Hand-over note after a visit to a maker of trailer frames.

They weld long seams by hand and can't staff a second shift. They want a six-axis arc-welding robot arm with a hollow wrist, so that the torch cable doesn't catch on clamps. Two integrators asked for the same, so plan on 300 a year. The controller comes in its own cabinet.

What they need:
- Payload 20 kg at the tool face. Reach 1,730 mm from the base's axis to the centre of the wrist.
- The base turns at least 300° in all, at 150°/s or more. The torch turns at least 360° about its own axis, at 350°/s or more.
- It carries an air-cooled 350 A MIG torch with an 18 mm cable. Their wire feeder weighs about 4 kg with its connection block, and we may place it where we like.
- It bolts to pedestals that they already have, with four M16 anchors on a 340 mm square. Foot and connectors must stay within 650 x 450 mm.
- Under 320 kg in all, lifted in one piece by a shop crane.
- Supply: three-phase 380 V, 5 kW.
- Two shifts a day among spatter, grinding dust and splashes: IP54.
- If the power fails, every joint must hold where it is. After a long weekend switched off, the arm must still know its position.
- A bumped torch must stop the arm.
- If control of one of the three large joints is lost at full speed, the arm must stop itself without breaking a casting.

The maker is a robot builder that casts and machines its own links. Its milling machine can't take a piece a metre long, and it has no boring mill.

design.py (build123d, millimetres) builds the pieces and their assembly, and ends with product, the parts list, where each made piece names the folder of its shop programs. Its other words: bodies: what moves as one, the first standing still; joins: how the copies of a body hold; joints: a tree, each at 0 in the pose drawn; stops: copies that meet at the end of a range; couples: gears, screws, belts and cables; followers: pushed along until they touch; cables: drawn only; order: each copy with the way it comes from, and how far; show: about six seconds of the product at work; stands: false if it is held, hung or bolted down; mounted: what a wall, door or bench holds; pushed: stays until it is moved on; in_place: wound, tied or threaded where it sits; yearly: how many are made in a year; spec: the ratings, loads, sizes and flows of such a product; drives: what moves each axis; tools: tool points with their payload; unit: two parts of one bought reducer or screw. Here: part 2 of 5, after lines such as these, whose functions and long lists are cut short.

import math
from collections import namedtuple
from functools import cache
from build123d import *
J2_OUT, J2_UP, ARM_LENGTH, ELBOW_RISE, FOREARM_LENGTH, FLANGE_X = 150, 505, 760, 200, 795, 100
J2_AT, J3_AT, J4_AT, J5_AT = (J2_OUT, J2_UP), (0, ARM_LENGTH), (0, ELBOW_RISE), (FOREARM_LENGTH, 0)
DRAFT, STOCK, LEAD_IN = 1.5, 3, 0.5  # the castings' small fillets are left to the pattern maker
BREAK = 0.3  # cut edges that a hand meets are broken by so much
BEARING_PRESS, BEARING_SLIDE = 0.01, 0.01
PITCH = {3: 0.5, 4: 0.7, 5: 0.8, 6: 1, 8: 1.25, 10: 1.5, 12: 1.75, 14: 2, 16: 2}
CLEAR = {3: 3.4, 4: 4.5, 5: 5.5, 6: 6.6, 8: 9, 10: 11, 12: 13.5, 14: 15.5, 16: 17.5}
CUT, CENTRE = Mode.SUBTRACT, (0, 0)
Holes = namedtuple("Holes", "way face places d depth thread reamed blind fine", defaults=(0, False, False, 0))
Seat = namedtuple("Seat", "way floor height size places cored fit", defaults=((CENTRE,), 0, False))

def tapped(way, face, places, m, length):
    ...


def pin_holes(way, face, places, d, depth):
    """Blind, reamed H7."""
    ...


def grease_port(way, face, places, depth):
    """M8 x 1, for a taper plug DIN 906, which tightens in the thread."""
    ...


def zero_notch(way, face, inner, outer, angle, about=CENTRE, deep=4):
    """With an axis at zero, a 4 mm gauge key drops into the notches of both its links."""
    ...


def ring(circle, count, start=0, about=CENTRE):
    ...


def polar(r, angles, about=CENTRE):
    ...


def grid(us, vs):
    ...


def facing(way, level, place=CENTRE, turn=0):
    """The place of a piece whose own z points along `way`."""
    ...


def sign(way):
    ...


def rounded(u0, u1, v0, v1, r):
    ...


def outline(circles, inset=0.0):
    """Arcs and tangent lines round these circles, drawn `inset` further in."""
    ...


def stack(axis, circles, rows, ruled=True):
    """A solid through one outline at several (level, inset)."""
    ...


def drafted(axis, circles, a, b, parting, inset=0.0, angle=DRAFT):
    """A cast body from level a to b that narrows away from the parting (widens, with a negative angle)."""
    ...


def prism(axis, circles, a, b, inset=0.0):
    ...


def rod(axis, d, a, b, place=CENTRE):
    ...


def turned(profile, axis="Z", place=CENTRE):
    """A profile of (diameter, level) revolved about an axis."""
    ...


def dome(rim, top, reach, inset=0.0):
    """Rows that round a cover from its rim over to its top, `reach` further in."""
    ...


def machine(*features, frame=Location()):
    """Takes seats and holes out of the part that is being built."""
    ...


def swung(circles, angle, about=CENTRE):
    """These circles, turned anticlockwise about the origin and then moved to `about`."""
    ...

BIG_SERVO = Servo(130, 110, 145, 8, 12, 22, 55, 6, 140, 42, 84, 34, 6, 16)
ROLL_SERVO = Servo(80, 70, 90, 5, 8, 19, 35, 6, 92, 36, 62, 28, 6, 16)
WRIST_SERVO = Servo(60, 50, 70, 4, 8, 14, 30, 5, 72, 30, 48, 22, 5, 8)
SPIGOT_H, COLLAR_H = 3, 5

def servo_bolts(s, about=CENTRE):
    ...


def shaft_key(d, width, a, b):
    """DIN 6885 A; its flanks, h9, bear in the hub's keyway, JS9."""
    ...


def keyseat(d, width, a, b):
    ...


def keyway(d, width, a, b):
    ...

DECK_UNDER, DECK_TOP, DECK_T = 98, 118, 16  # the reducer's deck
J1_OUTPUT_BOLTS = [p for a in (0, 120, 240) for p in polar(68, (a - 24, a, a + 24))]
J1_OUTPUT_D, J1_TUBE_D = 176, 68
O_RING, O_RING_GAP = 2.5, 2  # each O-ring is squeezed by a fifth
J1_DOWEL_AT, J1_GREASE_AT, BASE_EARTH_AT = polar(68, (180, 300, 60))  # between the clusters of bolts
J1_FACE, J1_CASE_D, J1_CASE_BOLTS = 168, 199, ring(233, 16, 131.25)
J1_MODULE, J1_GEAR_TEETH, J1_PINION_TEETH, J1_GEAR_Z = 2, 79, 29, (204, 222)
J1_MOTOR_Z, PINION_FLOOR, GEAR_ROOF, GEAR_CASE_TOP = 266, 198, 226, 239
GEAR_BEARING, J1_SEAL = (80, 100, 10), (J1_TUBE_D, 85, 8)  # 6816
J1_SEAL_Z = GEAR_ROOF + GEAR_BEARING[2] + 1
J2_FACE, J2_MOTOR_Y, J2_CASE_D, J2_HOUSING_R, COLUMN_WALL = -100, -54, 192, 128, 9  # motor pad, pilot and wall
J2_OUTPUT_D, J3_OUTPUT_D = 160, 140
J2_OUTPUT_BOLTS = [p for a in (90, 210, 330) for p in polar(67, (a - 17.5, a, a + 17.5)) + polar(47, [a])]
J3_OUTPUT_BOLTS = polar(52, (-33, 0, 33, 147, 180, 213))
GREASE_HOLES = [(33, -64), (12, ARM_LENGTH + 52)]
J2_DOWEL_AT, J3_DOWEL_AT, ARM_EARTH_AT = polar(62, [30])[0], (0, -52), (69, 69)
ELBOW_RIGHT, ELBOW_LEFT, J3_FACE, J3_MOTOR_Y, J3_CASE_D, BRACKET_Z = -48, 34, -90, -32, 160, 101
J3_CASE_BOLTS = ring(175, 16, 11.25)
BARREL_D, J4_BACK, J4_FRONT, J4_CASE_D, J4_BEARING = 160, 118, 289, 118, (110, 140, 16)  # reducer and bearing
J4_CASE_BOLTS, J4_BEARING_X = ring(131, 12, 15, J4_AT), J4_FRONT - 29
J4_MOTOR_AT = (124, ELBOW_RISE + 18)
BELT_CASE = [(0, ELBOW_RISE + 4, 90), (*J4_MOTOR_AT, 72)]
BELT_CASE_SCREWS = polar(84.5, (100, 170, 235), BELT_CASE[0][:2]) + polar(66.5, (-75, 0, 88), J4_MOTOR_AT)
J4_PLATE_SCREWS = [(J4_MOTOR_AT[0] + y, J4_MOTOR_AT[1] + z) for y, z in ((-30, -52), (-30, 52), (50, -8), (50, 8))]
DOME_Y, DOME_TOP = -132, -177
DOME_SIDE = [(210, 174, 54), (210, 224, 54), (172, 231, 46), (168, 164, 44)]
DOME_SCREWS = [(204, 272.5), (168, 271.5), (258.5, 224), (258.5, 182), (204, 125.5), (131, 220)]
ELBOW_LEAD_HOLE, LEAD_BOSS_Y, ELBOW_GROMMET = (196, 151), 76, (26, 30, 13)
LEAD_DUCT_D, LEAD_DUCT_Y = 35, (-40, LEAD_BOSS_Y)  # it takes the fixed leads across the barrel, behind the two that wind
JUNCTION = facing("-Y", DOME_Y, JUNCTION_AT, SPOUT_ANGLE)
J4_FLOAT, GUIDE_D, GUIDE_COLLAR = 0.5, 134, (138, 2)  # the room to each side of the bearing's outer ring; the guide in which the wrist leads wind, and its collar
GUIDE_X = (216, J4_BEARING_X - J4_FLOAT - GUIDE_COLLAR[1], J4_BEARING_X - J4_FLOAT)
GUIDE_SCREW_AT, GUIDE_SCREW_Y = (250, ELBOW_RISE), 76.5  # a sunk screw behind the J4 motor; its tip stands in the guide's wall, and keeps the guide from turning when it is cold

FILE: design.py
# ---------------------------------------------------------------- cast covers
RIM, COVER_WALL, COVER_STOCK, COVER_SEAT, NOTCH = 11, 5, 2, 10, 8.4  # the screws' pockets are milled open to the side
BELT_CASE_TOP, J4_SLEEVE_D = 66, 54
SLEEVE_SEAL, SLEEVE_SEAL_X, SLEEVE_BOSS_D = (J4_SLEEVE_D, 72, 8), BELT_CASE_TOP + 3, 84  # it shuts the belt's room round the J4 sleeve, with its lip toward the dust


def cover_cuts(way, rim, top, screws, circles, margin=10):
    """The faced rim, and a notch and a hole for each M4 screw; `way` is the cover's outside."""
    back, edge = ("-" if way[0] == "+" else "+") + way[1], outline(circles)
    box = edge.bounding_box()

    def notch(screw):
        out = Vector(screw) + (edge.closest_points(Vector(screw))[0] - Vector(screw)).normalized() * 10
        return Seat(way, rim + sign(way) * COVER_SEAT, abs(top - rim) - COVER_SEAT, [(*screw, NOTCH / 2), (out.X, out.Y, NOTCH / 2)])
    return dict(rim=Seat(back, rim, COVER_STOCK + 1, rounded(box.min.X - margin, box.max.X + 10, box.min.Y - margin, box.max.Y + 10, 32)),
                **{f"notch_{k}": notch(screw) for k, screw in enumerate(screws)},
                screws=Holes(back, rim, screws, CLEAR[4], COVER_SEAT))


def shell(way, circles, rim, top, reach):
    """Outside and room of a domed cover, with stock on its rim."""
    s = sign(way)
    return (stack(way, circles, dome(rim - s * COVER_STOCK, top, reach), False),
            stack(way, circles, dome(rim - s * (COVER_STOCK + 1), top - s * COVER_WALL, reach - RIM + COVER_WALL / 2, RIM), False))


# The spout turns outward, so that the conduit passes over the arm at every angle of J3
SPOUT_ROWS = [(-15, 41, 40), (-50, 35, 52), (-85, 28, 67), (-135, 26, 80)]  # along the spout, half width, height
SPOUT_MOUTH, MOUTH_LEAN = -112, 25
DOME_CUTS = cover_cuts("-Y", DOME_Y, DOME_TOP, DOME_SCREWS, DOME_SIDE, 60)
BELT_CASE_CUTS = dict(cover_cuts("-X", J4_BACK, BELT_CASE_TOP, BELT_CASE_SCREWS, BELT_CASE), bore=Seat("-X", BELT_CASE_TOP + 8, 9, 58, [J4_AT]),
                      seal=Seat("+X", SLEEVE_SEAL_X, SLEEVE_SEAL[2], SLEEVE_SEAL[1], [J4_AT], fit=True))


def spout_block(inset=0.0, past=0.0):
    """The spout, run on past its mouth."""
    def arch(u, half, top):
        return Plane.YZ.offset(u) * outline([(half - 2, -16, 2), (0, top - half + 3, half - 3), (2 - half, -16, 2)], inset)
    solid = Solid.make_loft([arch(*row) for row in SPOUT_ROWS]).split(Plane.XY.offset(-COVER_STOCK - past))
    return JUNCTION * solid.split(Plane((SPOUT_ROWS[-1][0] + 1, 0, 0), z_dir=(1, 0, -0.06)))


def dome_shell():
    return shell("-Y", DOME_SIDE, DOME_Y, DOME_TOP, 37)


def belt_case_shell():
    outside, room = shell("-X", BELT_CASE, J4_BACK, BELT_CASE_TOP, 14)
    cored, face = SLEEVE_SEAL[1] - 2 * STOCK, SLEEVE_SEAL_X + SLEEVE_SEAL[2]
    return outside, room - turned([(cored - 1, SLEEVE_SEAL_X), (SLEEVE_BOSS_D + 1, SLEEVE_SEAL_X), (SLEEVE_BOSS_D, face), (cored, face)], "X", J4_AT)


@cache
def dome_casting():
    outside, room = dome_shell()
    with BuildPart() as cover:
        add(spout_block())
        split(bisect_by=Plane(JUNCTION * Pos(SPOUT_MOUTH, 0, 0) * Rot(0, MOUTH_LEAN - 90, 0)), keep=Keep.BOTTOM)
        add(outside)
        add([room, spout_block(COVER_WALL, 2)], mode=CUT)
    return cover.part


def make_cover(cuts, casting, *rooms):
    with BuildPart() as cover:
        add(casting)
        for room in rooms:
            add(room, mode=CUT)
        machine(*cuts.values())
    return cover.part


def make_dome_cover():
    return make_cover(DOME_CUTS, dome_casting())


def make_belt_case():
    return make_cover(BELT_CASE_CUTS, *belt_case_shell())


# ---------------------------------------------------------------- forearm
ROOT_X, ROOT_WALL, TINE_OUT, TINE_IN, FORK_IN, TROUGH_Y, PLATE_Y, COVER_TOP = 291, 310, 80, 57, 68, 67, 70, 114
FORE_SIDE = [(*J5_AT, 61), (440, -280, 396), (343, 64, 46), (329, 20, 32), (364, 20, 32), (476, -97, -108)]
FORE_SCREWS = [(374, -5), (495, 15), (632, -18), (743, -44.5), (850.5, 0), (780, 59), (670, 77.5), (554, 96.5), (425, 110), (313, 91), (302.5, 36)]
# (x, bottom, top, half width): the neck that carries the tines on the J4 shaft
NECK_ROWS = [(ROOT_X - 6, -80, 80, 79), (312, -80, 82, 78), (345, -72, 84, 77), (385, -46, 88, 76), (430, -14, 92, 74), (490, 22, 96, 70)]
ROOF_END = 560
TROUGH_ENDS = (530, 640)  # under the right and the left cover; the right tine takes the wrist's side loads, and is solid from the roof on
J4_OUTPUT_BOLTS = polar(45, range(-135, 136, 45))  # the leads take the eighth place, so the forearm goes on one way only
J4_DOWEL_AT = polar(48, [11.25])[0]
J4_LEADS_Y, LEAD_SLOT = -40, (20, 44)  # the slot passes a lead with its plug on, beside the other lead
GUIDE_BOSSES = grid([530], (-TINE_IN, TINE_IN))  # for a user's cable guide
J5_MOTOR_AT, J6_MOTOR_AT = (388, 66), (464, 64)
J5_CASE_D, J5_FLANGE_Y, J5_CASE_BOLTS, J5_BEARING = 74, -76, ring(83, 8, 22.5, J5_AT), (60, 78, 10)
J5_ZERO_AT, J5_ZERO_PIN = (0, -46), 4  # with J5 at zero a gauge pin goes through the left tine into the wrist; at other times a plug shuts the hole
PLATE_SLOTS = grid((-44, 44), (-19, 19))
# Wherever it is set, a wrist motor's plate laps the window and the notch for the socket, and so shuts the belt's room
WRIST_PLATE = [(u, v, 8) for u, v in ((45, -22), (45, 22), (12, 34), (-12, 34), (-45, 22), (-45, -22), (-30, -25), (30, -25))]


def motor_cuts(way, at):
    s, (x, z) = sign(way), at
    return {way + "face": Seat(way, s * TINE_OUT, STOCK + 1, rounded(278, 870, -85, 135, 32)),
            way + "screws": tapped(way, s * TINE_OUT, FORE_SCREWS, 4, 8)._replace(depth=10),
            way + "tip": Holes(way, s * TINE_OUT, FORE_SCREWS[4:5], 4 - PITCH[4], TINE_OUT - FORK_IN),  # the hole of the foremost screw runs through
            way + "plate": Seat(way, s * PLATE_Y, TINE_OUT - PLATE_Y, swung([(u, v, r + 2) for u, v, r in WRIST_PLATE], 180, at)),
            way + "window": Seat(way, s * (TINE_IN - 3), PLATE_Y - TINE_IN + 3, rounded(x - 34, x + 34, z - 31, z + 31, 6.5)),
            way + "socket": Seat(way, s * (TINE_IN - 3), PLATE_Y + STOCK - TINE_IN + 3, rounded(x - 14, x + 14, z - 40, z - 20, 6.5)),  # the motor's socket passes here
            way + "slots": tapped(way, s * PLATE_Y, [(x + u, z + v) for u, v in PLATE_SLOTS], 4, 13)._replace(depth=13)}


FORE_CUTS = dict(
    root=Seat("-X", ROOT_X, STOCK + 2, 172, cored=56),
    pilot=Seat("-X", ROOT_X + 4, 4, J4_BEARING[0] + 0.06, cored=56, fit=True),
    bore=Seat("-X", ROOT_WALL + STOCK, 18, 64, cored=56),
    heads=Seat("+X", ROOT_WALL, 6, 104),
    bolts=Holes("-X", ROOT_X + 4, J4_OUTPUT_BOLTS, CLEAR[6], 19),
    dowel=pin_holes("-X", ROOT_X + 4, [J4_DOWEL_AT], 4, 7),
    lead=Seat("-X", ROOT_WALL + 1, 16, rounded(J4_LEADS_Y - LEAD_SLOT[0] / 2, -16, -LEAD_SLOT[1] / 2, LEAD_SLOT[1] / 2, LEAD_SLOT[0] / 2)),
    j4_zero=zero_notch("-X", ROOT_X, 75, 83, -90, deep=3),
    **motor_cuts("-Y", J5_MOTOR_AT), **motor_cuts("+Y", J6_MOTOR_AT),
    j5_flange=Seat("-Y", J5_FLANGE_Y, 4, 94, [J5_AT]),
    j5_pilot=Seat("-Y", -FORK_IN + 3, 11, J5_CASE_D, [J5_AT], fit=True),
    j5_bolts=Holes("-Y", J5_FLANGE_Y, J5_CASE_BOLTS, 4, 8, 8),
    bearing=Seat("+Y", FORK_IN - 3, TINE_OUT - FORK_IN + 3, J5_BEARING[1] + 2 * BEARING_SLIDE, [J5_AT], fit=True),
    j5_zero=Holes("+Y", TINE_OUT, [(J5_AT[0], J5_ZERO_AT[1])], J5_ZERO_PIN, TINE_OUT - FORK_IN, reamed=True),
)


@cache
def forearm_body():
    def neck(x, low, high, half):
        return Plane.YZ.offset(x) * outline(rounded(-half, half, low, high, min(half, (high - low) / 2) - (1 if x < 350 else 5)))
    with BuildPart() as body:
        add(stack("Y", FORE_SIDE, [(-TINE_OUT - STOCK, 0), (0, -4), (TINE_OUT + STOCK, 0)]))
        add(Solid.make_loft([neck(*row) for row in NECK_ROWS]) & drafted("Y", rounded(ROOT_X - 4.5, 600, -120, 140, 5), -90, 90, 0))
        for s, end, (x, _) in zip((-1, 1), TROUGH_ENDS, (J5_MOTOR_AT, J6_MOTOR_AT)):
            short = drafted("Y", rounded(250, end, -100, 200, 10), -95, 95, 0, angle=-3)
            pad = prism("Y", rounded(x - 54, x + 54, -100, 200, 9), s * 60, s * (PLATE_Y + STOCK))  # under the motor plate, from rim to rim
            add((drafted("Y", FORE_SIDE, s * TROUGH_Y, s * 90, s * 90, RIM - 0.5, 3) & short) - pad, mode=CUT)
    return body.part


@cache
def forearm_room():
    """The channel for the torch cable: open below, in front and, past the roof, above."""
    with BuildPart() as room:
        add(prism("Z", [(650, -TINE_IN - 30, -30), (700, 30 - FORK_IN, 30), (890, 10 - FORK_IN, 10), (890, FORK_IN - 10, 10), (700, FORK_IN - 30, 30),
                        (650, TINE_IN + 30, -30), (ROOF_END + TINE_IN, 0, TINE_IN)], -110, 140))
        add(prism("Z", [(640, 5 - TINE_IN, 5), (640, TINE_IN - 5, 5), (ROOT_WALL + 60, TINE_IN - 44, 44), (ROOT_WALL + 60, 44 - TINE_IN, 44)], -110, 20))
        add(prism("Y", [(630, 10, 10), (630, 60, 10), (440, -280, 390), (352, 70, 32), (330, 10, 10)], -TINE_IN, TINE_IN))
        add(rod("X", 2 * TINE_IN - 4, ROOT_WALL + STOCK, 380))
        add(rod("X", 56, ROOT_X - 30, ROOT_WALL + 10))
        add([rod("Z", 14, 1, 22, at) for at in GUIDE_BOSSES], mode=CUT)
    return room.part


def make_forearm():
    with BuildPart() as forearm:
        add(forearm_body())
        add(forearm_room(), mode=CUT)
        machine(*FORE_CUTS.values())
    return forearm.part


def fore_cover_cuts(way):
    return cover_cuts(way, sign(way) * TINE_OUT, sign(way) * COVER_TOP, FORE_SCREWS, FORE_SIDE)


def fore_cover_shell(way):
    return shell(way, FORE_SIDE, sign(way) * TINE_OUT, sign(way) * COVER_TOP, 28)


def make_right_cover():
    outside, room = fore_cover_shell("-Y")
    with BuildPart() as cover:
        add(outside)
        add(room, mode=CUT)
        for name, cut in fore_cover_cuts("-Y").items():
            machine(cut)
            if name.startswith("notch"):
                chamfer(cover.edges(Select.NEW), BREAK)  # the notch's lips are deburred
    return cover.part


def make_left_cover():
    with BuildPart() as cover:
        add(mirror(make_right_cover(), Plane.XZ, mode=Mode.PRIVATE))
    return cover.part


# ---------------------------------------------------------------- wrist
WRIST_HALF, CHEEK_R, WRIST_FACE, WRIST_BACK, EAR = FORK_IN - 4, 54, 78, 27, 49  # the fork's inner faces stay as cast, hence the gap
WRIST_FRONT = [c for y, z in ((EAR, -EAR), (EAR, EAR), (-EAR, EAR), (-EAR, -EAR)) for c in ((y, z, 10), (0, 0, 62))]
EAR_SCREWS = grid((-EAR, EAR), (-EAR, EAR))
J6_MODULE, J6_GEAR_TEETH, J6_PINION_TEETH, J6_GEAR_X = 1, 52, 28, (39, 48)
SMALL_BEARING, PINION_BEARINGS_X = (12, 24, 6), (22, 30)  # 6901
J6_SHAFT_AT = (J6_MODULE * (J6_GEAR_TEETH + J6_PINION_TEETH) / 2, 0)
CARTRIDGE_D, CARTRIDGE_X, CARTRIDGE_SCREWS = 28, (22, 36, 38), grid([-9], (-18, 18))  # the pinion's bearings sit in it; its nose, seat and face, and its screws about its own axis
CARTRIDGE_FLANGE = [c for screw in CARTRIDGE_SCREWS for c in ((*screw, 4), (0, 0, 15.5))]
J6_CASE_D, J6_FLANGE_X, J6_CASE_BOLTS = 90, 70, ring(99, 6, 30)
J5_OUTPUT_D, J5_OUTPUT_Y, J5_OUTPUT_BOLTS, J5_DOWEL_AT, J5_HEADS_Y = 60, -50, ring(30, 8, 22.5), (0, 25), -38
STUB_BOLTS, STUB_Y, CHEEK_IN, CHAMBER_CAP = ring(51, 4, 45), WRIST_HALF - 4, 20, (42, 7)  # the J5 output's screws are driven through the mitre gears' chamber before it is capped
SPUR_PLUG_AT, SPUR_PLUG_Z = (45, -22), 62
# Grease goes into the mitre gears' chamber, through the pinion's open bearings, and out of the spur gears' room
WRIST_GREASE = grease_port("+Z", CHEEK_R, [(0, 53)], 36), grease_port("+Z", SPUR_PLUG_Z, [SPUR_PLUG_AT], 43)
WRIST_CUTS = dict(
    face=Seat("+X", WRIST_FACE, STOCK + 2, rounded(-80, 80, -80, 80, 32)),
    flange=Seat("+X", J6_FLANGE_X, 8, 109, cored=82),
    pilot=Seat("+X", 50, 20, J6_CASE_D, cored=58, fit=True),
    gear=Seat("+X", CARTRIDGE_X[1], 14, 66, cored=30),
    seal=Seat("+X", 30, 6, 42, cored=30, fit=True),
    bore=Seat("+X", WRIST_BACK - 3, 6, 37, cored=30),
    pinion=Seat("+X", CARTRIDGE_X[1], WRIST_FACE - CARTRIDGE_X[1], [(y + J6_SHAFT_AT[0], z, r + 0.6) for y, z, r in CARTRIDGE_FLANGE]),
    cartridge=Seat("+X", 12, CARTRIDGE_X[1] - 12, CARTRIDGE_D, [J6_SHAFT_AT], fit=True),
    cartridge_screws=tapped("+X", CARTRIDGE_X[1], [(y + J6_SHAFT_AT[0], z) for y, z in CARTRIDGE_SCREWS], 3, 7),
    case_bolts=tapped("+X", J6_FLANGE_X, J6_CASE_BOLTS, 4, 9),
    ears=tapped("+X", WRIST_FACE, EAR_SCREWS, 5, 10),
    right=Seat("-Y", -WRIST_HALF, STOCK + 2, rounded(-70, 100, -75, 75, 32)),
    cup=Seat("-Y", J5_OUTPUT_Y - 4, WRIST_HALF + J5_OUTPUT_Y - 4, 78),
    j5_pilot=Seat("-Y", J5_OUTPUT_Y, 4, J5_OUTPUT_D, fit=True),
    j5_bolts=Holes("-Y", J5_OUTPUT_Y, J5_OUTPUT_BOLTS, CLEAR[6], J5_HEADS_Y - J5_OUTPUT_Y),
    j5_dowel=pin_holes("-Y", J5_OUTPUT_Y, [J5_DOWEL_AT], 5, 9),
    left=Seat("+Y", WRIST_HALF, STOCK + 2, rounded(-70, 100, -75, 75, 32)),
    stub=Seat("+Y", STUB_Y, 4, J5_BEARING[0], fit=True),
    chamber=Seat("+Y", CHEEK_IN - 6, STUB_Y - CHEEK_IN + 6, CHAMBER_CAP[0], fit=True),
    j5_heads=Seat("+Y", J5_HEADS_Y, 12, 41),
    datum=Holes("+Y", J5_HEADS_Y, [CENTRE], 16, J5_HEADS_Y + WRIST_HALF + STOCK + 1, reamed=True),  # made with the stub's seat; the reducer's pilot is centred on it
    stub_bolts=tapped("+Y", STUB_Y, STUB_BOLTS, 4, 13),
    j5_zero=pin_holes("+Y", WRIST_HALF, [J5_ZERO_AT], J5_ZERO_PIN, 8),
)


@cache
def wrist_body():
    side = WRIST_HALF + STOCK
    plan = [(WRIST_FACE + STOCK - 3, 4 - side, 4), (WRIST_FACE + STOCK - 3, side - 4, 4), (-70, side - 4, 4), (-70, CHEEK_IN + 4, 4),
            (WRIST_BACK - 8, CHEEK_IN - 8, -8), (WRIST_BACK - 8, -26, -8), (-70, -38, 4), (-70, 4 - side, 4)]
    with BuildPart() as body:
        add(prism("Y", [(0, 0, CHEEK_R), (55, -38, 12), (44, 0, 24.5), (55, 38, 12)], -80, 80))
        add(prism("X", WRIST_FRONT, 40, 90) & drafted("Z", rounded(42.5, 100, -80, 80, 3), -70, 70, 0))
        add(drafted("Z", [(*SPUR_PLUG_AT, 9.5)], 0, SPUR_PLUG_Z, 0))
        add(drafted("Z", plan, -70, 70, 0, angle=1.2), mode=Mode.INTERSECT)
    return body.part


@cache
def wrist_room():
    return turned([(0, -5), (30, -5), (30, 40), (58, 40), (58, 54), (82, 54), (82, WRIST_FACE + 28), (0, WRIST_FACE + 28)], "X")


def make_wrist():
    with BuildPart() as wrist:
        add(wrist_body())
        add(wrist_room(), mode=CUT)
        machine(*WRIST_GREASE, *WRIST_CUTS.values())
    return wrist.part


# ---------------------------------------------------------------- gear teeth
PRESS, TUBE_PRESS, LIP_PRESS = 0.05, 0.09, 0.3  # interference of the J6 gear and tube, of the two large tubes, and of a seal's lip; gear and tubes go in with retaining compound


def tooth_points(module, teeth, backlash):
    """Half of one involute tooth as (radius, angle from its middle), from root to tip."""
    pitch, alpha = module * teeth / 2, math.radians(20)
    base, root, tip = pitch * math.cos(alpha), pitch - 1.25 * module, pitch + module
    half = (math.pi * module / 2 - backlash) / (2 * pitch) + math.tan(alpha) - alpha
    radii = [max(base, root) + (tip - max(base, root)) * k / 3 for k in range(4)]
    flank = [(r, half - math.tan(math.acos(base / r)) + math.acos(base / r)) for r in radii]
    return ([(root, half)] if root < base else []) + flank


def gear_outline(module, teeth, backlash):
    """A tooth stands on +x."""
    half, corners = tooth_points(module, teeth, backlash), []
    for k in range(teeth):
        corners += [(r, 2 * math.pi * k / teeth - a) for r, a in half] + [(r, 2 * math.pi * k / teeth + a) for r, a in half[::-1]]
    return Wire.make_polygon([(r * math.cos(a), r * math.sin(a)) for r, a in corners])


def spur(module, teeth, a, b):
    return Solid.extrude(Pos(0, 0, a) * Face(gear_outline(module, teeth, 0.05 * module)), (0, 0, b - a))


def tube(inside, outside, a, b):
    return turned([(inside, a), (outside, a), (outside, b), (inside, b)])


def make_ring(inside, outside, width):
    """A bearing ring or a washer."""
    with BuildPart() as part:
        with BuildSketch():
            Circle(outside / 2)
            Circle(inside / 2, mode=CUT)
        extrude(amount=width)
    return part.part


def raceway(size, play=0.0):
    """Where a ball bearing's two rings meet. Its balls are drawn as a bead on the inner ring, which runs in the outer ring's groove"""
    bore, outside, width = size
    race, bead = bore + 0.32 * (outside - bore) + play, bore + 0.7 * (outside - bore) + play
    return [(race, 0), (race, 0.25 * width - play / 4), (bead, 0.4 * width - play / 4), (bead, 0.6 * width + play / 4), (race, 0.75 * width + play / 4), (race, width)]


def make_inner_ring(size):
    bore, _, width = size
    return make_turned([(bore + 0.6, 0), *raceway(size), (bore + 0.6, width), (bore, width - 0.3), (bore, 0.3)])


def make_outer_ring(size):
    _, outside, width = size
    return make_turned([(outside - 0.6, 0), (outside, 0.3), (outside, width - 0.3), (outside - 0.6, width), *raceway(size, 0.2)[::-1]])


def make_lip_seal(shaft, outside, width):
    """Its open side and its lip are at z = 0, and face the grease."""
    with BuildPart() as seal:
        back = shaft + 0.3 * (outside - shaft)
        add(turned([(shaft + 1, width), (outside, width), (outside, 0), (outside - 2.4, 0), (outside - 2.4, width - 1.5), (back, width - 1.5), (back, 1), (shaft + 1, 1), (shaft - LIP_PRESS, 2)]))
    return seal.part


# ---------------------------------------------------------------- bought cycloidal reducers
# z = 0 is the carrier's bolting face; the motor is on the +z side. Their discs, cranks and pins are not drawn.
Cycloid = namedtuple("Cycloid", "output case flange nose flange_z length bore case_bolts case_m output_bolts output_m ratio grease dowel")
J1_REDUCER = Cycloid(J1_OUTPUT_D, J1_CASE_D, 250, 14, (28, 50), 70, 72, J1_CASE_BOLTS, 10, J1_OUTPUT_BOLTS, 12, 36.75, J1_GREASE_AT, J1_DOWEL_AT)
J2_REDUCER = Cycloid(J2_OUTPUT_D, J2_CASE_D, 230, 8, (26, 48), 70, 40, ring(212, 16, 11.25), 8, [(x, -z) for x, z in J2_OUTPUT_BOLTS], 10, 121,
                     (GREASE_HOLES[0][0], -GREASE_HOLES[0][1]), (J2_DOWEL_AT[0], -J2_DOWEL_AT[1]))
J3_REDUCER = Cycloid(J3_OUTPUT_D, J3_CASE_D, 190, 8, (36, 58), 72, 40, J3_CASE_BOLTS, 8, J3_OUTPUT_BOLTS, 14, 105,
                     (GREASE_HOLES[1][0], ARM_LENGTH - GREASE_HOLES[1][1]), (J3_DOWEL_AT[0], -J3_DOWEL_AT[1]))
RACE_W, RACE_H, SUN_D, SUN_DEPTH = 11, 12, 94, 24  # the centre gear's lower bearing stands SUN_DEPTH down in the carrier


def output_threads(c):
    return tapped("-Z", 0, c.output_bolts, c.output_m, 24)._replace(depth=24)


def race_levels(c):
    return 30 if c.nose > 8 else 26, c.length - RACE_W


def make_cycloid_case(c):
    seat, (low, high) = c.case - 12, race_levels(c)
    with BuildPart() as case:
        add(turned([(c.case - 0.04, c.nose), (c.case - 0.04, c.flange_z[0]), (c.flange, c.flange_z[0]), (c.flange, c.flange_z[1]), (c.case - 0.04, c.flange_z[1]), (c.case - 0.04, c.length),
                    (seat, c.length), (seat, high), (seat - RACE_H, high), (seat - RACE_H, low + RACE_W), (seat, low + RACE_W), (seat, c.nose)]))
        machine(Holes("-Z", c.flange_z[0], c.case_bolts, CLEAR[c.case_m], c.flange_z[1] - c.flange_z[0]))
    return case.part


def make_cycloid_carrier(c):
    inner, low = c.case - 12 - 2 * RACE_H, race_levels(c)[0]
    with BuildPart() as carrier:
        add(turned([(c.bore, 0), (c.output - 1, 0), (c.output - 0.04, 0.5), (c.output - 0.04, low - 0.2), (inner - 0.2, low - 0.2), (inner - 0.2, c.length), (c.bore, c.length)]))
        if c.bore > SUN_D / 2:
            machine(Seat("+Z", c.length - SUN_DEPTH, SUN_DEPTH, GEAR_BEARING[1] + 2 * BEARING_SLIDE, fit=True), Seat("+Z", c.length - SUN_DEPTH - 1, 1, SUN_D))
        machine(output_threads(c), Holes("-Z", 0, [c.grease], 7, c.length), pin_holes("-Z", 0, [c.dowel], 10, 13))
    return carrier.part


def make_main_bearing(c):
    return make_ring(c.case - 12 - 2 * RACE_H, c.case - 12, RACE_W)


def make_cycloid_seal(c):
    return make_lip_seal(c.output, c.case - 12, 7)


def output_seal(place, c):
    return place * facing("-Z", c.nose + 8) * make_cycloid_seal(c)


def make_o_ring(outside):
    with BuildPart() as o_ring:
        Torus((outside - O_RING) / 2, O_RING / 2)
    return o_ring.part


INPUT_GEAR_LENGTH = 79

def make_input_gear():
    """Sold with the reducer; z = 0 bears on the motor shaft's collar."""
    s, hub = BIG_SERVO, BIG_SERVO.shaft_length - COLLAR_H + 1
    with BuildPart() as gear:
        add(turned([(s.shaft + 0.02, 0), (39.8, 0), (39.8, hub + 6), (14, hub + 10), (14, INPUT_GEAR_LENGTH), (CLEAR[6], INPUT_GEAR_LENGTH), (CLEAR[6], hub), (s.shaft + 0.02, hub)]))
        add(spur(1.5, 14, INPUT_GEAR_LENGTH - 16, INPUT_GEAR_LENGTH) - rod("Z", 12, 0, 100))
        add(keyway(s.shaft, s.key, 0, hub), mode=CUT)
    return gear.part


# ---------------------------------------------------------------- J1 train
J1_TUBE_Z, J1_TUBE_BORE = (DECK_TOP - 12, J1_SEAL_Z + J1_SEAL[2] + 3), 60
GEAR_BEARINGS_Z = DECK_TOP + J1_REDUCER.length - SUN_DEPTH, GEAR_ROOF - 0.2  # one in the carrier and one in the turret; each takes the thrust toward its own shoulder


def make_centre_gear():
    (foot, upper), (bore, _, width) = GEAR_BEARINGS_Z, GEAR_BEARING
    seat, shoulder, top = bore + 2 * BEARING_PRESS, bore + 6, upper + width - 0.3
    with BuildPart() as gear:
        add(spur(J1_MODULE, J1_GEAR_TEETH, *J1_GEAR_Z))
        add(turned([(0, foot), (seat - 1, foot), (seat, foot + LEAD_IN), (seat, foot + width), (shoulder, foot + width), (shoulder, foot + width + 2), (SUN_D, foot + width + 2), (SUN_D, J1_GEAR_Z[1]),
                    (shoulder, J1_GEAR_Z[1]), (shoulder, upper), (seat, upper), (seat, top - LEAD_IN), (seat - 1, top), (0, top)]))
        add(rod("Z", J1_TUBE_D + 3, foot, top), mode=CUT)
    return gear.part


PINION_SEAT, PINION_FACE, PINION_HUB, PINION_RECESS = BIG_SERVO.shaft_length - COLLAR_H + 0.5, 22, 38, (32, 8.5)  # washer and screw head lie in the recess
PINION_LENGTH = PINION_SEAT + PINION_RECESS[1]


def make_j1_pinion():
    with BuildPart() as pinion:
        add(spur(J1_MODULE, J1_PINION_TEETH, PINION_LENGTH - PINION_FACE, PINION_LENGTH))
        add(rod("Z", PINION_HUB, 0, PINION_LENGTH - PINION_FACE))
        add([rod("Z", BIG_SERVO.shaft + 0.02, 0, PINION_LENGTH), keyway(BIG_SERVO.shaft, BIG_SERVO.key, 0, PINION_LENGTH)], mode=CUT)
        machine(Seat("+Z", PINION_SEAT, PINION_RECESS[1], PINION_RECESS[0]))
    return pinion.part


def sleeve_profile(bore, outside, length):
    return [(bore + 1, 0), (outside - 1, 0), (outside, LEAD_IN), (outside, length - LEAD_IN), (outside - 1, length), (bore + 1, length), (bore, length - LEAD_IN), (bore, LEAD_IN)]


def make_turned(profile, *features):
    with BuildPart() as part:
        with BuildSketch(Plane.XZ):
            Polygon(*[(d / 2, z) for d, z in profile], align=None)
        revolve(axis=Axis.Z)
        if features:
            machine(*features)
    return part.part


J1_TUBE = sleeve_profile(J1_TUBE_BORE, J1_TUBE_D + TUBE_PRESS, J1_TUBE_Z[1] - J1_TUBE_Z[0])


def make_j1_tube():
    return make_turned(J1_TUBE)


# ---------------------------------------------------------------- bought strain-wave reducers
# z = 0 is the flange's seating face; each size is (diameter, from, to). Their teeth are not drawn; they come greased, and their make is not known.
# J4 and J6 take the large-bore series (size 32 with a bore of 55, size 25 with 36 or more), whose thin wave bearings give little over half the torque of the usual hollow units of those sizes.
Wave = namedtuple("Wave", "flange case output input bore cam rollers case_bolts case_m ratio")
J4_REDUCER = Wave((144, -12, 0), (J4_CASE_D, 0, 38), (100, -10, 44), (62, -31, 40), 55, -2, 26, ring(131, 12, 15), 5, 50)
J5_REDUCER = Wave((92, -6, 0), (J5_CASE_D, 0, 20), (J5_OUTPUT_D, -5, J5_OUTPUT_Y - J5_FLANGE_Y), (30, -6, 12), 0, -2, 10, ring(83, 8, 22.5), 4, 100)
J6_REDUCER = Wave((108, 0, 8), (J6_CASE_D, -20, 0), (76, -18, 12), (44, -33, 10), 36, -15, -6, J6_CASE_BOLTS, 4, 50)
J4_SHAFT_BOLTS, J4_PULLEY_BOLTS, FLANGE_BOLTS, TOOL_BOLTS = ring(85, 8, 22.5), ring(63.5, 6), ring(66, 6, 30), ring(66, 6)
J4_HUB = (70, J4_REDUCER.input[1], J4_REDUCER.output[1] - 0.2)  # the end of the input shaft, outside the unit
J4_INPUT_THREADS = Holes("-Z", J4_REDUCER.input[1], J4_PULLEY_BOLTS, 3, 9)
J5_INPUT_END, J5_COLLAR = -24, -10.5
J5_INPUT_THREADS = Holes("-Z", J5_INPUT_END, [CENTRE], 5, 14)
J4_OUTPUT_THREADS = Holes("+Z", J4_REDUCER.output[2], J4_SHAFT_BOLTS, 6, 10)
J5_OUTPUT_THREADS = Holes("+Z", J5_REDUCER.output[2], J5_OUTPUT_BOLTS, 6, 10)
J6_OUTPUT_THREADS = Holes("+Z", J6_REDUCER.output[2], FLANGE_BOLTS, 4, 10)


def make_rollers(w):
    """The crossed-roller bearing's cage of rollers, as one ring."""
    return make_ring(w.output[0] - 3, w.output[0] + 5, 7)


def make_wave_case(w):
    with BuildPart() as case:
        add([rod("Z", *w.flange), rod("Z", w.case[0] - 0.04, *w.case[1:])])
        add([rod("Z", w.output[0] + 0.2, -50, 50), rod("Z", w.output[0] + 5, w.rollers, w.rollers + 7)], mode=CUT)
        machine(Holes("+Z", w.flange[2], w.case_bolts, CLEAR[w.case_m], w.flange[2] - w.flange[1]))
        if w is J6_REDUCER:
            machine(Seat("+Z", 3.5, 5, 7.5, w.case_bolts))
    return case.part


def make_wave_output(w, *holes):
    with BuildPart() as output:
        add(rod("Z", w.output[0] - 0.04, *w.output[1:]))
        add(rod("Z", w.input[0] + 0.2, w.output[1], w.output[2] if w.bore else w.input[2] + 0.5), mode=CUT)
        add([tube(w.output[0] - 3.2, w.output[0] + 1, w.rollers - 0.1, w.rollers + 7.1), rod("Z", w.input[0] + 6.2, w.cam - 0.1, w.cam + 7.1)], mode=CUT)
        machine(*holes)
    return output.part


def wave_cam(w):
    return tube(w.input[0] - 2, w.input[0] + 6, w.cam, w.cam + 7)


def make_hollow_input(w, *holes):
    with BuildPart() as generator:
        add([tube(w.bore, *w.input), wave_cam(w)])
        if w is J4_REDUCER:
            add(tube(w.bore, *J4_HUB))
        if holes:
            machine(*holes)
    return generator.part


def make_j5_input():
    s = WRIST_SERVO
    with BuildPart() as generator:
        add([rod("Z", *J5_REDUCER.input), wave_cam(J5_REDUCER), rod("Z", s.shaft + 6, J5_COLLAR, 0), rod("Z", s.shaft, J5_INPUT_END, 0), shaft_key(s.shaft, s.key, J5_INPUT_END + 1, J5_COLLAR - 1)])
        machine(J5_INPUT_THREADS)
    return generator.part


# ---------------------------------------------------------------- belts and pulleys (HTD 5M)
BELT_PITCH, PITCH_LINE, PULLEY_FLANGE, BELT_BACK = 5, 0.57, 1.5, 1.7
GROOVE_R, GROOVE_DEPTH, GROOVE_FLARE, TIP_R = 1.6, 2.2, 6, 0.48  # the HTD groove; five pulleys are stock parts, and only the hollow one on J4 is made
# z = 0 bears on the shaft's collar; hub, then the flange, then the teeth.
Pulley = namedtuple("Pulley", "teeth bore key length face")
J4_MOTOR_PULLEY, J4_PULLEY = Pulley(28, ROLL_SERVO.shaft, ROLL_SERVO.key, 30.5, 17), Pulley(56, J4_REDUCER.bore, 0, 23, 17)
J5_MOTOR_PULLEY, J5_PULLEY = Pulley(20, WRIST_SERVO.shaft, WRIST_SERVO.key, 25.5, 11), Pulley(20, WRIST_SERVO.shaft, WRIST_SERVO.key, 14, 11)
J6_MOTOR_PULLEY, J6_PULLEY = J5_MOTOR_PULLEY._replace(teeth=26), Pulley(20, 10, 3, 14, 11)
J4_PULLEY_WEB = 5
J4_PULLEY_CUTS = Holes("+Z", J4_PULLEY.length, J4_PULLEY_BOLTS, CLEAR[3], J4_PULLEY_WEB),


def pulley_d(p):
    return p.teeth * BELT_PITCH / math.pi - 2 * PITCH_LINE


def pulley_profile(p):
    d, teeth_from = round(pulley_d(p), 1), p.length - p.face
    hub, bore = (p.bore + 10, p.bore + 0.02) if p.key else (J4_HUB[0] + 10, J4_HUB[0] + 0.04)
    inside = [(bore + 0.6, p.length), (bore, p.length - 0.3)] if p.key else [(p.bore, p.length), (p.bore, p.length - J4_PULLEY_WEB), (bore, p.length - J4_PULLEY_WEB)]
    return [(bore + 0.6, 0), (hub, 0), (hub, teeth_from - PULLEY_FLANGE), (d + 5, teeth_from - PULLEY_FLANGE), (d + 5, teeth_from), (d, teeth_from), (d, p.length), *inside, (bore, 0.3)]


def groove_centre(p):
    return round(pulley_d(p), 1) / 2 - GROOVE_DEPTH + GROOVE_R


def make_pulley(p):
    r = round(pulley_d(p), 1) / 2
    with BuildSketch(Plane.XY.offset(p.length)) as teeth:
        Circle(r)
        with PolarLocations(groove_centre(p), p.teeth):
            add(Face(outline([(0, 0, GROOVE_R), (2, 0, GROOVE_R + 2 * math.sin(math.radians(GROOVE_FLARE)))])), mode=CUT)
        fillet([v for v in teeth.vertices() if math.hypot(v.X, v.Y) > r - 0.01 and abs(v.Y) > 0.01], TIP_R)
    with BuildPart() as pulley:
        add(make_turned(pulley_profile(p)))
        add(rod("Z", 2 * r + 1, p.length - p.face, p.length) - extrude(teeth.sketch, amount=-p.face, mode=Mode.PRIVATE), mode=CUT)
        if p.key:
            add(keyway(p.bore, p.key, 0, p.length), mode=CUT)
        else:
            machine(*J4_PULLEY_CUTS)
    return pulley.part


def make_belt(axis, a, b, *wheels):
    """Drawn from the tips of the pulleys outward; its teeth are not drawn."""
    circles = [(*at, round(pulley_d(p), 1) / 2 + 0.02) for at, p in wheels]
    with BuildPart() as belt:
        add(prism(axis, circles, a, b, -BELT_BACK))
        add(prism(axis, circles, a, b), mode=CUT)
    return belt.part


WRIST_PLATE_T, J4_PLATE_T, SLOT_TRAVEL = 4, 5, 3
J4_PLATE_SLOTS = [(y - J4_MOTOR_AT[0], z - J4_MOTOR_AT[1]) for y, z in J4_PLATE_SCREWS]
J4_PLATE = [(49, -8, 8.5), (49, 8, 8.5), (34, 33, 11), (-30, 51, 9), (-37, 34, 9), (-37, -34, 9), (-30, -51, 9), (34, -33, 11)]  # it laps the motor's window wherever it is set


def motor_plate_sketch(circles, servo, slots):
    with BuildSketch() as plate:
        add(Face(outline(circles)))
        Circle(servo.spigot / 2 + 0.15, mode=CUT)
        with Locations(*slots):
            SlotCenterToCenter(SLOT_TRAVEL, CLEAR[servo.screw], mode=CUT)
    return plate.sketch


def motor_threads(servo, thickness):
    return Holes("+Z", thickness, servo_bolts(servo), servo.screw, thickness, thickness)


def make_plate(sketch, thickness, *holes):
    with BuildPart() as plate:
        extrude(sketch, amount=thickness, dir=(0, 0, 1))
        if holes:
            machine(*holes)
    return plate.part


def make_wrist_motor_plate():
    return make_plate(motor_plate_sketch(WRIST_PLATE, WRIST_SERVO, PLATE_SLOTS), WRIST_PLATE_T, motor_threads(WRIST_SERVO, WRIST_PLATE_T))


def make_j4_motor_plate():
    return make_plate(motor_plate_sketch(J4_PLATE, ROLL_SERVO, J4_PLATE_SLOTS), J4_PLATE_T, motor_threads(ROLL_SERVO, J4_PLATE_T))


# ---------------------------------------------------------------- J4 shaft and sleeve
# Both are drawn with z along the elbow's x.
J4_BORE, J4_WAIST_D, J4_SLEEVE_X, WRIST_LEAD_D = 50, 58, (62, 169), 7.5
J4_OUTPUT_X, J4_SHAFT_END, J4_SEAT_D, J4_SEAL = J4_BACK + J4_REDUCER.output[2], ROOT_X + 4, J4_BEARING[0] + 3 * BEARING_PRESS, (*J4_BEARING[:2], 12)
J4_HEADS_X = J4_OUTPUT_X + 8
J4_NECK = [(72, J4_HEADS_X), (J4_WAIST_D, J4_HEADS_X + 14)]  # a cone leads from the rear flange into the waist
J4_FILLET = 4  # between the waist and the front flange, where the forearm bends the shaft most
J4_SHAFT = [(J4_SLEEVE_D + 1, J4_OUTPUT_X), (J4_REDUCER.output[0] + 0.02, J4_OUTPUT_X), (J4_REDUCER.output[0] + 0.02, J4_OUTPUT_X - 3), (108, J4_OUTPUT_X - 3), (108, J4_HEADS_X),
            *J4_NECK, (J4_WAIST_D, J4_BEARING_X - 1), (J4_SEAT_D, J4_BEARING_X - 1), (J4_SEAT_D, J4_BEARING_X + J4_BEARING[2]),
            (J4_BEARING[0] - 0.04, J4_BEARING_X + J4_BEARING[2] + 1), (J4_BEARING[0] - 0.04, J4_SHAFT_END - LEAD_IN), (J4_BEARING[0] - 1, J4_SHAFT_END), (J4_BORE + 4, J4_SHAFT_END),
            (J4_BORE, J4_SHAFT_END - 2), (J4_BORE, J4_SLEEVE_X[1]), (J4_SLEEVE_D, J4_SLEEVE_X[1]), (J4_SLEEVE_D, J4_OUTPUT_X + LEAD_IN)]
J4_LEAD_SLOT = [(J4_LEADS_Y, side * (LEAD_SLOT[1] - LEAD_SLOT[0]) / 2, LEAD_SLOT[0] / 2) for side in (-1, 1)]
# The reducer's screws and their driver go in through holes in the front flange, and through the slot
J4_SHAFT_CUTS = (Holes("-Z", J4_OUTPUT_X, J4_SHAFT_BOLTS, CLEAR[6], J4_HEADS_X - J4_OUTPUT_X), tapped("+Z", J4_SHAFT_END, J4_OUTPUT_BOLTS, 6, 14),
                 Holes("+Z", J4_SHAFT_END, [at for at in J4_SHAFT_BOLTS if at[0] > -30], 11, J4_SHAFT_END - J4_BEARING_X + 1),
                 Seat("+Z", J4_BEARING_X - 1.5 - J4_FILLET, J4_SHAFT_END - J4_BEARING_X + 1.5 + J4_FILLET, J4_LEAD_SLOT), pin_holes("+Z", J4_SHAFT_END, [J4_DOWEL_AT], 4, 6))
J4_SLEEVE = sleeve_profile(J4_BORE, J4_SLEEVE_D + TUBE_PRESS, J4_SLEEVE_X[1] - J4_SLEEVE_X[0])


def make_j4_shaft():
    with BuildPart() as shaft:
        with BuildSketch(Plane.XZ) as section:
            Polygon(*[(d / 2, z) for d, z in J4_SHAFT], align=None)
            fillet(section.vertices().sort_by_distance((J4_WAIST_D / 2, J4_BEARING_X - 1))[0], J4_FILLET)
        revolve(axis=Axis.Z)
        machine(*J4_SHAFT_CUTS)
    return shaft.part


def make_lead_tie():
    """It binds the two wrist leads to the shaft's waist, so that they wind there and don't pull on their plugs."""
    return make_tie([(0, 0, J4_WAIST_D / 2), *[(J4_LEADS_Y + 4, side * 4, WRIST_LEAD_D / 2) for side in (1, -1)]])


def make_tie(circles):
    with BuildPart() as tie:
        add(prism("Z", circles, -2.4, 2.4, -1.2))
        add(prism("Z", circles, -2.4, 2.4), mode=CUT)
    return tie.part


def make_slot_grommet():
    """Split, so that it goes in after the plugs have passed. Its lip is pressed flat where it meets the shaft's fillet."""
    mouth = J4_BEARING_X - 1
    with BuildPart() as grommet:
        add(prism("Z", J4_LEAD_SLOT, mouth - 2, mouth, -0.8) - rod("Z", J4_WAIST_D + 2 * J4_FILLET, mouth - 2, mouth))
        add(prism("Z", J4_LEAD_SLOT, mouth - 2, mouth + 12, -LIP_PRESS / 2))
        add(prism("Z", J4_LEAD_SLOT, mouth - 2, mouth + 12, 2), mode=CUT)
    return grommet.part


COIL_X, COIL_R = (224, 233), (35, 58)  # where the two coils lie, and between which radii
GUIDE_BORE, GUIDE_LIP, GUIDE_MOUTH_ANGLE = 127, (112, GUIDE_X[0] + 3), 135
# A smooth drum round the two wrist leads, with a lip that keeps them off the duct, and a mouth by which they come in
COIL_GUIDE = [(GUIDE_LIP[0] + 2, GUIDE_X[0]), (GUIDE_D - 2, GUIDE_X[0]), (GUIDE_D + TUBE_PRESS, GUIDE_X[0] + 1), (GUIDE_D + TUBE_PRESS, GUIDE_X[1]), (GUIDE_COLLAR[0], GUIDE_X[1]),
              (GUIDE_COLLAR[0], GUIDE_X[2]), (GUIDE_BORE + 2, GUIDE_X[2]), (GUIDE_BORE, GUIDE_X[2] - 1), (GUIDE_BORE, GUIDE_LIP[1]), (GUIDE_LIP[0] + 2, GUIDE_LIP[1]),
              (GUIDE_LIP[0], GUIDE_LIP[1] - 1), (GUIDE_LIP[0], GUIDE_X[0] + 1)]
GUIDE_MOUTH = Seat("-Z", GUIDE_X[0] + 24, 24, swung(rounded(42, 76, -28, 28, 7), GUIDE_MOUTH_ANGLE))
GUIDE_HOLE = Holes("+X", (GUIDE_D + TUBE_PRESS) / 2, [(0, GUIDE_SCREW_AT[0])], 5, 4)


def make_coil_guide():
    return make_turned(COIL_GUIDE, GUIDE_MOUTH, GUIDE_HOLE)


LEAD_DUCT = sleeve_profile(ELBOW_GROMMET[1], LEAD_DUCT_D + PRESS, LEAD_DUCT_Y[1] - LEAD_DUCT_Y[0])


def make_lead_duct():
    return make_turned(LEAD_DUCT)


def make_j4_sleeve():
    return make_turned(J4_SLEEVE)


# ---------------------------------------------------------------- J6 train
MITRE_TEETH, MITRE_BORE, MITRE_FRONT, MITRE_BACK, MITRE_SEAT_D, SHIMS = 20, 8, 8, 20, 7.99, (8, 14, 2)  # the shims behind each mitre gear set its mesh
MITRE_KEY, MITRE_WASHER = (2, 10.5, 18.5), (CLEAR[3], 11, 1)  # the key's width and ends, from the cone's apex; a screw and washer draw each gear against its shims
J6_GEAR = sleeve_profile(J6_REDUCER.input[0] - PRESS, J6_MODULE * (J6_GEAR_TEETH + 2), J6_GEAR_X[1] - J6_GEAR_X[0])
# The end screw clamps gear, shims, both inner rings and their spacer against the pinion's shoulder; the cartridge's rib, between the outer rings, takes the thrust either way.
PINION_SHOULDERS, RIB_X = (PINION_BEARINGS_X[0] + LEAD_IN, PINION_BEARINGS_X[1] + SMALL_BEARING[2]), (PINION_BEARINGS_X[0] + SMALL_BEARING[2], PINION_BEARINGS_X[1])
BEARING_SPACER, SHAFT_NOSE = (SMALL_BEARING[0] + 0.1, 15, RIB_X[1] - RIB_X[0]), MITRE_FRONT + 0.5
J6_PINION_SHAFT = [(0, SHAFT_NOSE), (MITRE_BORE - 1, SHAFT_NOSE), (MITRE_SEAT_D, SHAFT_NOSE + LEAD_IN), (MITRE_SEAT_D, PINION_SHOULDERS[0]), (SMALL_BEARING[0] - 1, PINION_SHOULDERS[0]),
                   (SMALL_BEARING[0] + BEARING_PRESS, PINION_SHOULDERS[0] + LEAD_IN),
                   (SMALL_BEARING[0] + BEARING_PRESS, PINION_SHOULDERS[1]), (15, PINION_SHOULDERS[1]), (15, J6_GEAR_X[0] - 0.5), (J6_MODULE * (J6_PINION_TEETH + 2), J6_GEAR_X[0] - 0.5),
                   (J6_MODULE * (J6_PINION_TEETH + 2), J6_GEAR_X[1] + 0.5), (0, J6_GEAR_X[1] + 0.5)]
J6_PINION_CUTS = tapped("-Z", SHAFT_NOSE, [CENTRE], 3, 8), keyseat(MITRE_BORE, *MITRE_KEY)
SMALL_SEAT = SMALL_BEARING[1] + BEARING_SLIDE
CARTRIDGE = [(SMALL_BEARING[1] + 0.6, CARTRIDGE_X[0]), (CARTRIDGE_D - 1, CARTRIDGE_X[0]), (CARTRIDGE_D - 0.03, CARTRIDGE_X[0] + LEAD_IN), (CARTRIDGE_D - 0.03, CARTRIDGE_X[1]), (49, CARTRIDGE_X[1]),
             (49, CARTRIDGE_X[2]), (SMALL_BEARING[1] + 1, CARTRIDGE_X[2]), (SMALL_SEAT, CARTRIDGE_X[2] - LEAD_IN), (SMALL_SEAT, RIB_X[1]), (21, RIB_X[1]),
             (21, RIB_X[0]), (SMALL_SEAT, RIB_X[0]), (SMALL_SEAT, CARTRIDGE_X[0] + 0.3)]
CARTRIDGE_CUTS = Holes("+Z", CARTRIDGE_X[2], CARTRIDGE_SCREWS, CLEAR[3], CARTRIDGE_X[2] - CARTRIDGE_X[1]),
# Stub and cross shaft are drawn with z along the wrist's y. The cross shaft's bearings lie outside the mitre gears' grease, so they are sealed and greased for life.
STUB_END, CROSS_BEARINGS_Y, CROSS_COLLAR, CROSS_END, CROSS_SEAL = 83, (67, 77), 86.5, 100, (SMALL_BEARING[0], 19, 3)
MITRE_SEAT, CROSS_SHOULDER, RETAINER = J6_SHAFT_AT[0] + MITRE_BACK + SHIMS[2], (CROSS_BEARINGS_Y[0] + SMALL_BEARING[2], CROSS_BEARINGS_Y[1]), (20, J5_BEARING[0] + 4, 2)
J5_BEARING_Y, STUB_FLOOR = TINE_OUT - J5_BEARING[2], CROSS_BEARINGS_Y[0] - 0.1
STUB = [(CROSS_SEAL[1] + 1, STUB_Y), (J5_BEARING[0] - 1, STUB_Y), (J5_BEARING[0] - 0.03, STUB_Y + LEAD_IN), (J5_BEARING[0] - 0.03, J5_BEARING_Y - 1), (J5_BEARING[0] + 2 * BEARING_PRESS, J5_BEARING_Y),
        (J5_BEARING[0] + 2 * BEARING_PRESS, TINE_OUT), (RETAINER[1], TINE_OUT), (RETAINER[1], STUB_END), (SMALL_BEARING[1] + 1, STUB_END), (SMALL_SEAT, STUB_END - LEAD_IN),
        (SMALL_SEAT, STUB_FLOOR), (CROSS_SEAL[1], STUB_FLOOR), (CROSS_SEAL[1], STUB_Y + LEAD_IN)]
STUB_CUTS = Holes("+Z", STUB_END, STUB_BOLTS, CLEAR[4], STUB_END - STUB_Y),
CROSS_NOSE = J6_SHAFT_AT[0] + SHAFT_NOSE
CROSS_SHAFT = [(0, CROSS_NOSE), (MITRE_BORE - 1, CROSS_NOSE), (MITRE_SEAT_D, CROSS_NOSE + LEAD_IN), (MITRE_SEAT_D, MITRE_SEAT), (SMALL_BEARING[0] - 1, MITRE_SEAT),
               (SMALL_BEARING[0] + BEARING_PRESS, MITRE_SEAT + LEAD_IN), (SMALL_BEARING[0] + BEARING_PRESS, CROSS_SHOULDER[0]), (15, CROSS_SHOULDER[0]), (15, CROSS_SHOULDER[1]),
               (SMALL_BEARING[0] + BEARING_PRESS, CROSS_SHOULDER[1]), (SMALL_BEARING[0] + BEARING_PRESS, STUB_END), (SMALL_BEARING[0] - 0.1, STUB_END + 1), (SMALL_BEARING[0] - 0.1, CROSS_COLLAR),
               (J6_PULLEY.bore, CROSS_COLLAR), (J6_PULLEY.bore, CROSS_END - LEAD_IN), (J6_PULLEY.bore - 1, CROSS_END), (0, CROSS_END)]
CROSS_SHAFT_CUTS = (tapped("+Z", CROSS_END, [CENTRE], 3, 9), keyseat(J6_PULLEY.bore, J6_PULLEY.key, CROSS_COLLAR + 2, CROSS_END - 1.5),
                    tapped("-Z", CROSS_NOSE, [CENTRE], 3, 8), keyseat(MITRE_BORE, MITRE_KEY[0], *[J6_SHAFT_AT[0] + end for end in MITRE_KEY[1:]]))


def make_j6_gear():
    with BuildPart() as gear:
        add(make_turned(J6_GEAR))
        add(spur(J6_MODULE, J6_GEAR_TEETH, 0, J6_GEAR_X[1] - J6_GEAR_X[0]), mode=Mode.INTERSECT)
    return gear.part


def make_j6_pinion():
    with BuildPart() as pinion:
        add(make_turned(J6_PINION_SHAFT[:-3] + [(0, J6_GEAR_X[0] - 0.5)]))
        add(spur(J6_MODULE, J6_PINION_TEETH, J6_GEAR_X[0] - 0.5, J6_GEAR_X[1] + 0.5))
        machine(*J6_PINION_CUTS)
    return pinion.part


def make_pinion_cartridge():
    with BuildPart() as cartridge:
        add(make_turned(CARTRIDGE, *CARTRIDGE_CUTS))
        add(prism("Z", CARTRIDGE_FLANGE, CARTRIDGE_X[0], CARTRIDGE_X[2]), mode=Mode.INTERSECT)
    return cartridge.part


def make_chamber_cap():
    d, width = CHAMBER_CAP
    return make_turned([(0, 0), (d - 1, 0), (d, LEAD_IN), (d, width), (d - 4, width), (d - 4, 2), (0, 2)])


def make_mitre_gear():
    """Bought, module 1; the cone's apex is the origin."""
    # Their teeth are spiral and lapped, for 7 m/s at J6's top speed; they are drawn straight
    half, heel, corners = tooth_points(1, MITRE_TEETH, 0.25), MITRE_TEETH / 2, []
    for k in range(MITRE_TEETH):
        corners += [(r, 2 * math.pi * k / MITRE_TEETH - a) for r, a in half] + [(r, 2 * math.pi * k / MITRE_TEETH + a) for r, a in half[::-1]]
    rim = Wire.make_polygon([((heel + 1.15 * (r - heel)) * math.cos(a), (heel + 1.15 * (r - heel)) * math.sin(a), heel) for r, a in corners])
    with BuildPart() as gear:
        add(Solid.make_loft([scale(rim, f, about=(0, 0, 0), mode=Mode.PRIVATE).wire() for f in (0.6, 1.2)], True))
        add(turned([(0, MITRE_FRONT), (12.4, MITRE_FRONT), (15, 6.5), (21.4, 9.3), (21.4, 10), (18, 11.5), (0, 11.5)]), mode=Mode.INTERSECT)
        add(rod("Z", 16, 11, MITRE_BACK))
        add([rod("Z", MITRE_BORE, 0, MITRE_BACK), keyway(MITRE_BORE, MITRE_KEY[0], 0, MITRE_BACK)], mode=CUT)
    return gear.part


def make_stub():
    return make_turned(STUB, *STUB_CUTS)


def retainer_sketch():
    return sheet_sketch([(0, 0, RETAINER[1] / 2)], (RETAINER[0], [CENTRE]), (CLEAR[4], STUB_BOLTS))


def make_bearing_retainer():
    return make_plate(retainer_sketch(), RETAINER[2])


def make_cross_shaft():
    return make_turned(CROSS_SHAFT, *CROSS_SHAFT_CUTS)


def make_key(seat):
    with BuildPart() as key:
        add(prism("Y", seat.size, seat.floor, seat.floor + 2 * seat.size[0][2]))
    return key.part


# ---------------------------------------------------------------- wrist plate and tool flange
# Drawn with z along the wrist's x. Pilots of 55 and 45 H7 and six M4, as on welding arms of this kind.
CAP_T, J6_SEAL, TUBE_SEAL, FLANGE_FACE, J6_TUBE_D, J6_TUBE_X = 8, (80, 95, 8), (35, 42, 4), FLANGE_X - 5, 35, (WRIST_BACK, 90)
J6_OUTPUT_X = J6_FLANGE_X + J6_REDUCER.output[2]
J6_SEAL_FLOOR, CAP_RING_D = 4, 104  # the seal stands on a shoulder in a raised ring, with its lip 4 mm on to the flange's track
CAP_RING_TOP = J6_SEAL_FLOOR + J6_SEAL[2]
CAP_CUTS = Seat("+Z", J6_SEAL_FLOOR, J6_SEAL[2], J6_SEAL[1], fit=True), Seat("+Z", 0, J6_SEAL_FLOOR, J6_SEAL[0] + 8), Seat("+Z", CAP_T - 5, 5, 9.5, EAR_SCREWS), Holes("+Z", CAP_T - 5, EAR_SCREWS, CLEAR[5], CAP_T - 5)
J6_ZERO_ANGLE, TOOL_DOWEL_AT = 75, polar(33, [15])[0]  # one 4 mm dowel clocks the tool
CAP_NOTCH = zero_notch("+Z", CAP_T, 54, 66, J6_ZERO_ANGLE, deep=2)
FLANGE = [(J6_TUBE_D + 1, J6_OUTPUT_X), (J6_REDUCER.output[0] + 0.02, J6_OUTPUT_X), (J6_REDUCER.output[0] + 0.02, WRIST_FACE + 0.5), (J6_SEAL[0] - 1, WRIST_FACE + 0.5), (J6_SEAL[0], WRIST_FACE + 1.5),
          (J6_SEAL[0], FLANGE_FACE - LEAD_IN), (J6_SEAL[0] - 1, FLANGE_FACE), (54.97, FLANGE_FACE), (54.97, FLANGE_X - LEAD_IN), (54, FLANGE_X), (46, FLANGE_X), (45, FLANGE_X - LEAD_IN),
          (45, FLANGE_FACE - 1), (30, FLANGE_FACE - 1), (30, J6_TUBE_X[1]), (J6_TUBE_D, J6_TUBE_X[1]), (J6_TUBE_D, J6_OUTPUT_X + LEAD_IN)]
FLANGE_CUTS = (Seat("+Z", FLANGE_FACE - 5, 5, 8, FLANGE_BOLTS), Holes("+Z", FLANGE_FACE - 5, FLANGE_BOLTS, CLEAR[4], FLANGE_FACE - 5 - J6_OUTPUT_X), Holes("+Z", FLANGE_FACE, TOOL_BOLTS, 4, 13, 13),
               pin_holes("+Z", FLANGE_FACE, [TOOL_DOWEL_AT], 4, 6), zero_notch("+Z", FLANGE_FACE, 36, 42, J6_ZERO_ANGLE))
J6_TUBE = sleeve_profile(30, J6_TUBE_D + PRESS, J6_TUBE_X[1] - J6_TUBE_X[0])


def make_wrist_plate():
    with BuildPart() as plate:
        add([prism("Z", WRIST_FRONT, 0, CAP_T), rod("Z", CAP_RING_D, CAP_T, CAP_RING_TOP)])
        machine(*CAP_CUTS, CAP_NOTCH)
    return plate.part


def make_tool_flange():
    return make_turned(FLANGE, *FLANGE_CUTS)


def make_j6_tube():
    return make_turned(J6_TUBE)


# ---------------------------------------------------------------- torch mount and torch
# Drawn in the wrist's frame.
MOUNT_RING_X, MOUNT_CLAMP_X, SHANK_D, SPINE = (FLANGE_FACE, 109), (180, 206), 36, (10, -38, -54)  # spine: half width, inner z, outer z
MOUNT_RING = [(0, 0, 39), (-4, SPINE[2] + 6, 6), (4, SPINE[2] + 6, 6)]
MOUNT_CLAMP = [(9, 27, 5), (-9, 27, 5), (0, 0, 26), (-4, SPINE[2] + 6, 6), (4, SPINE[2] + 6, 6), (0, 0, 26)]
PINCH_AT, SLIT, SHANK_KEY = (193, 24), 3, 6  # a key on the sensor's shank sets the way that the neck points
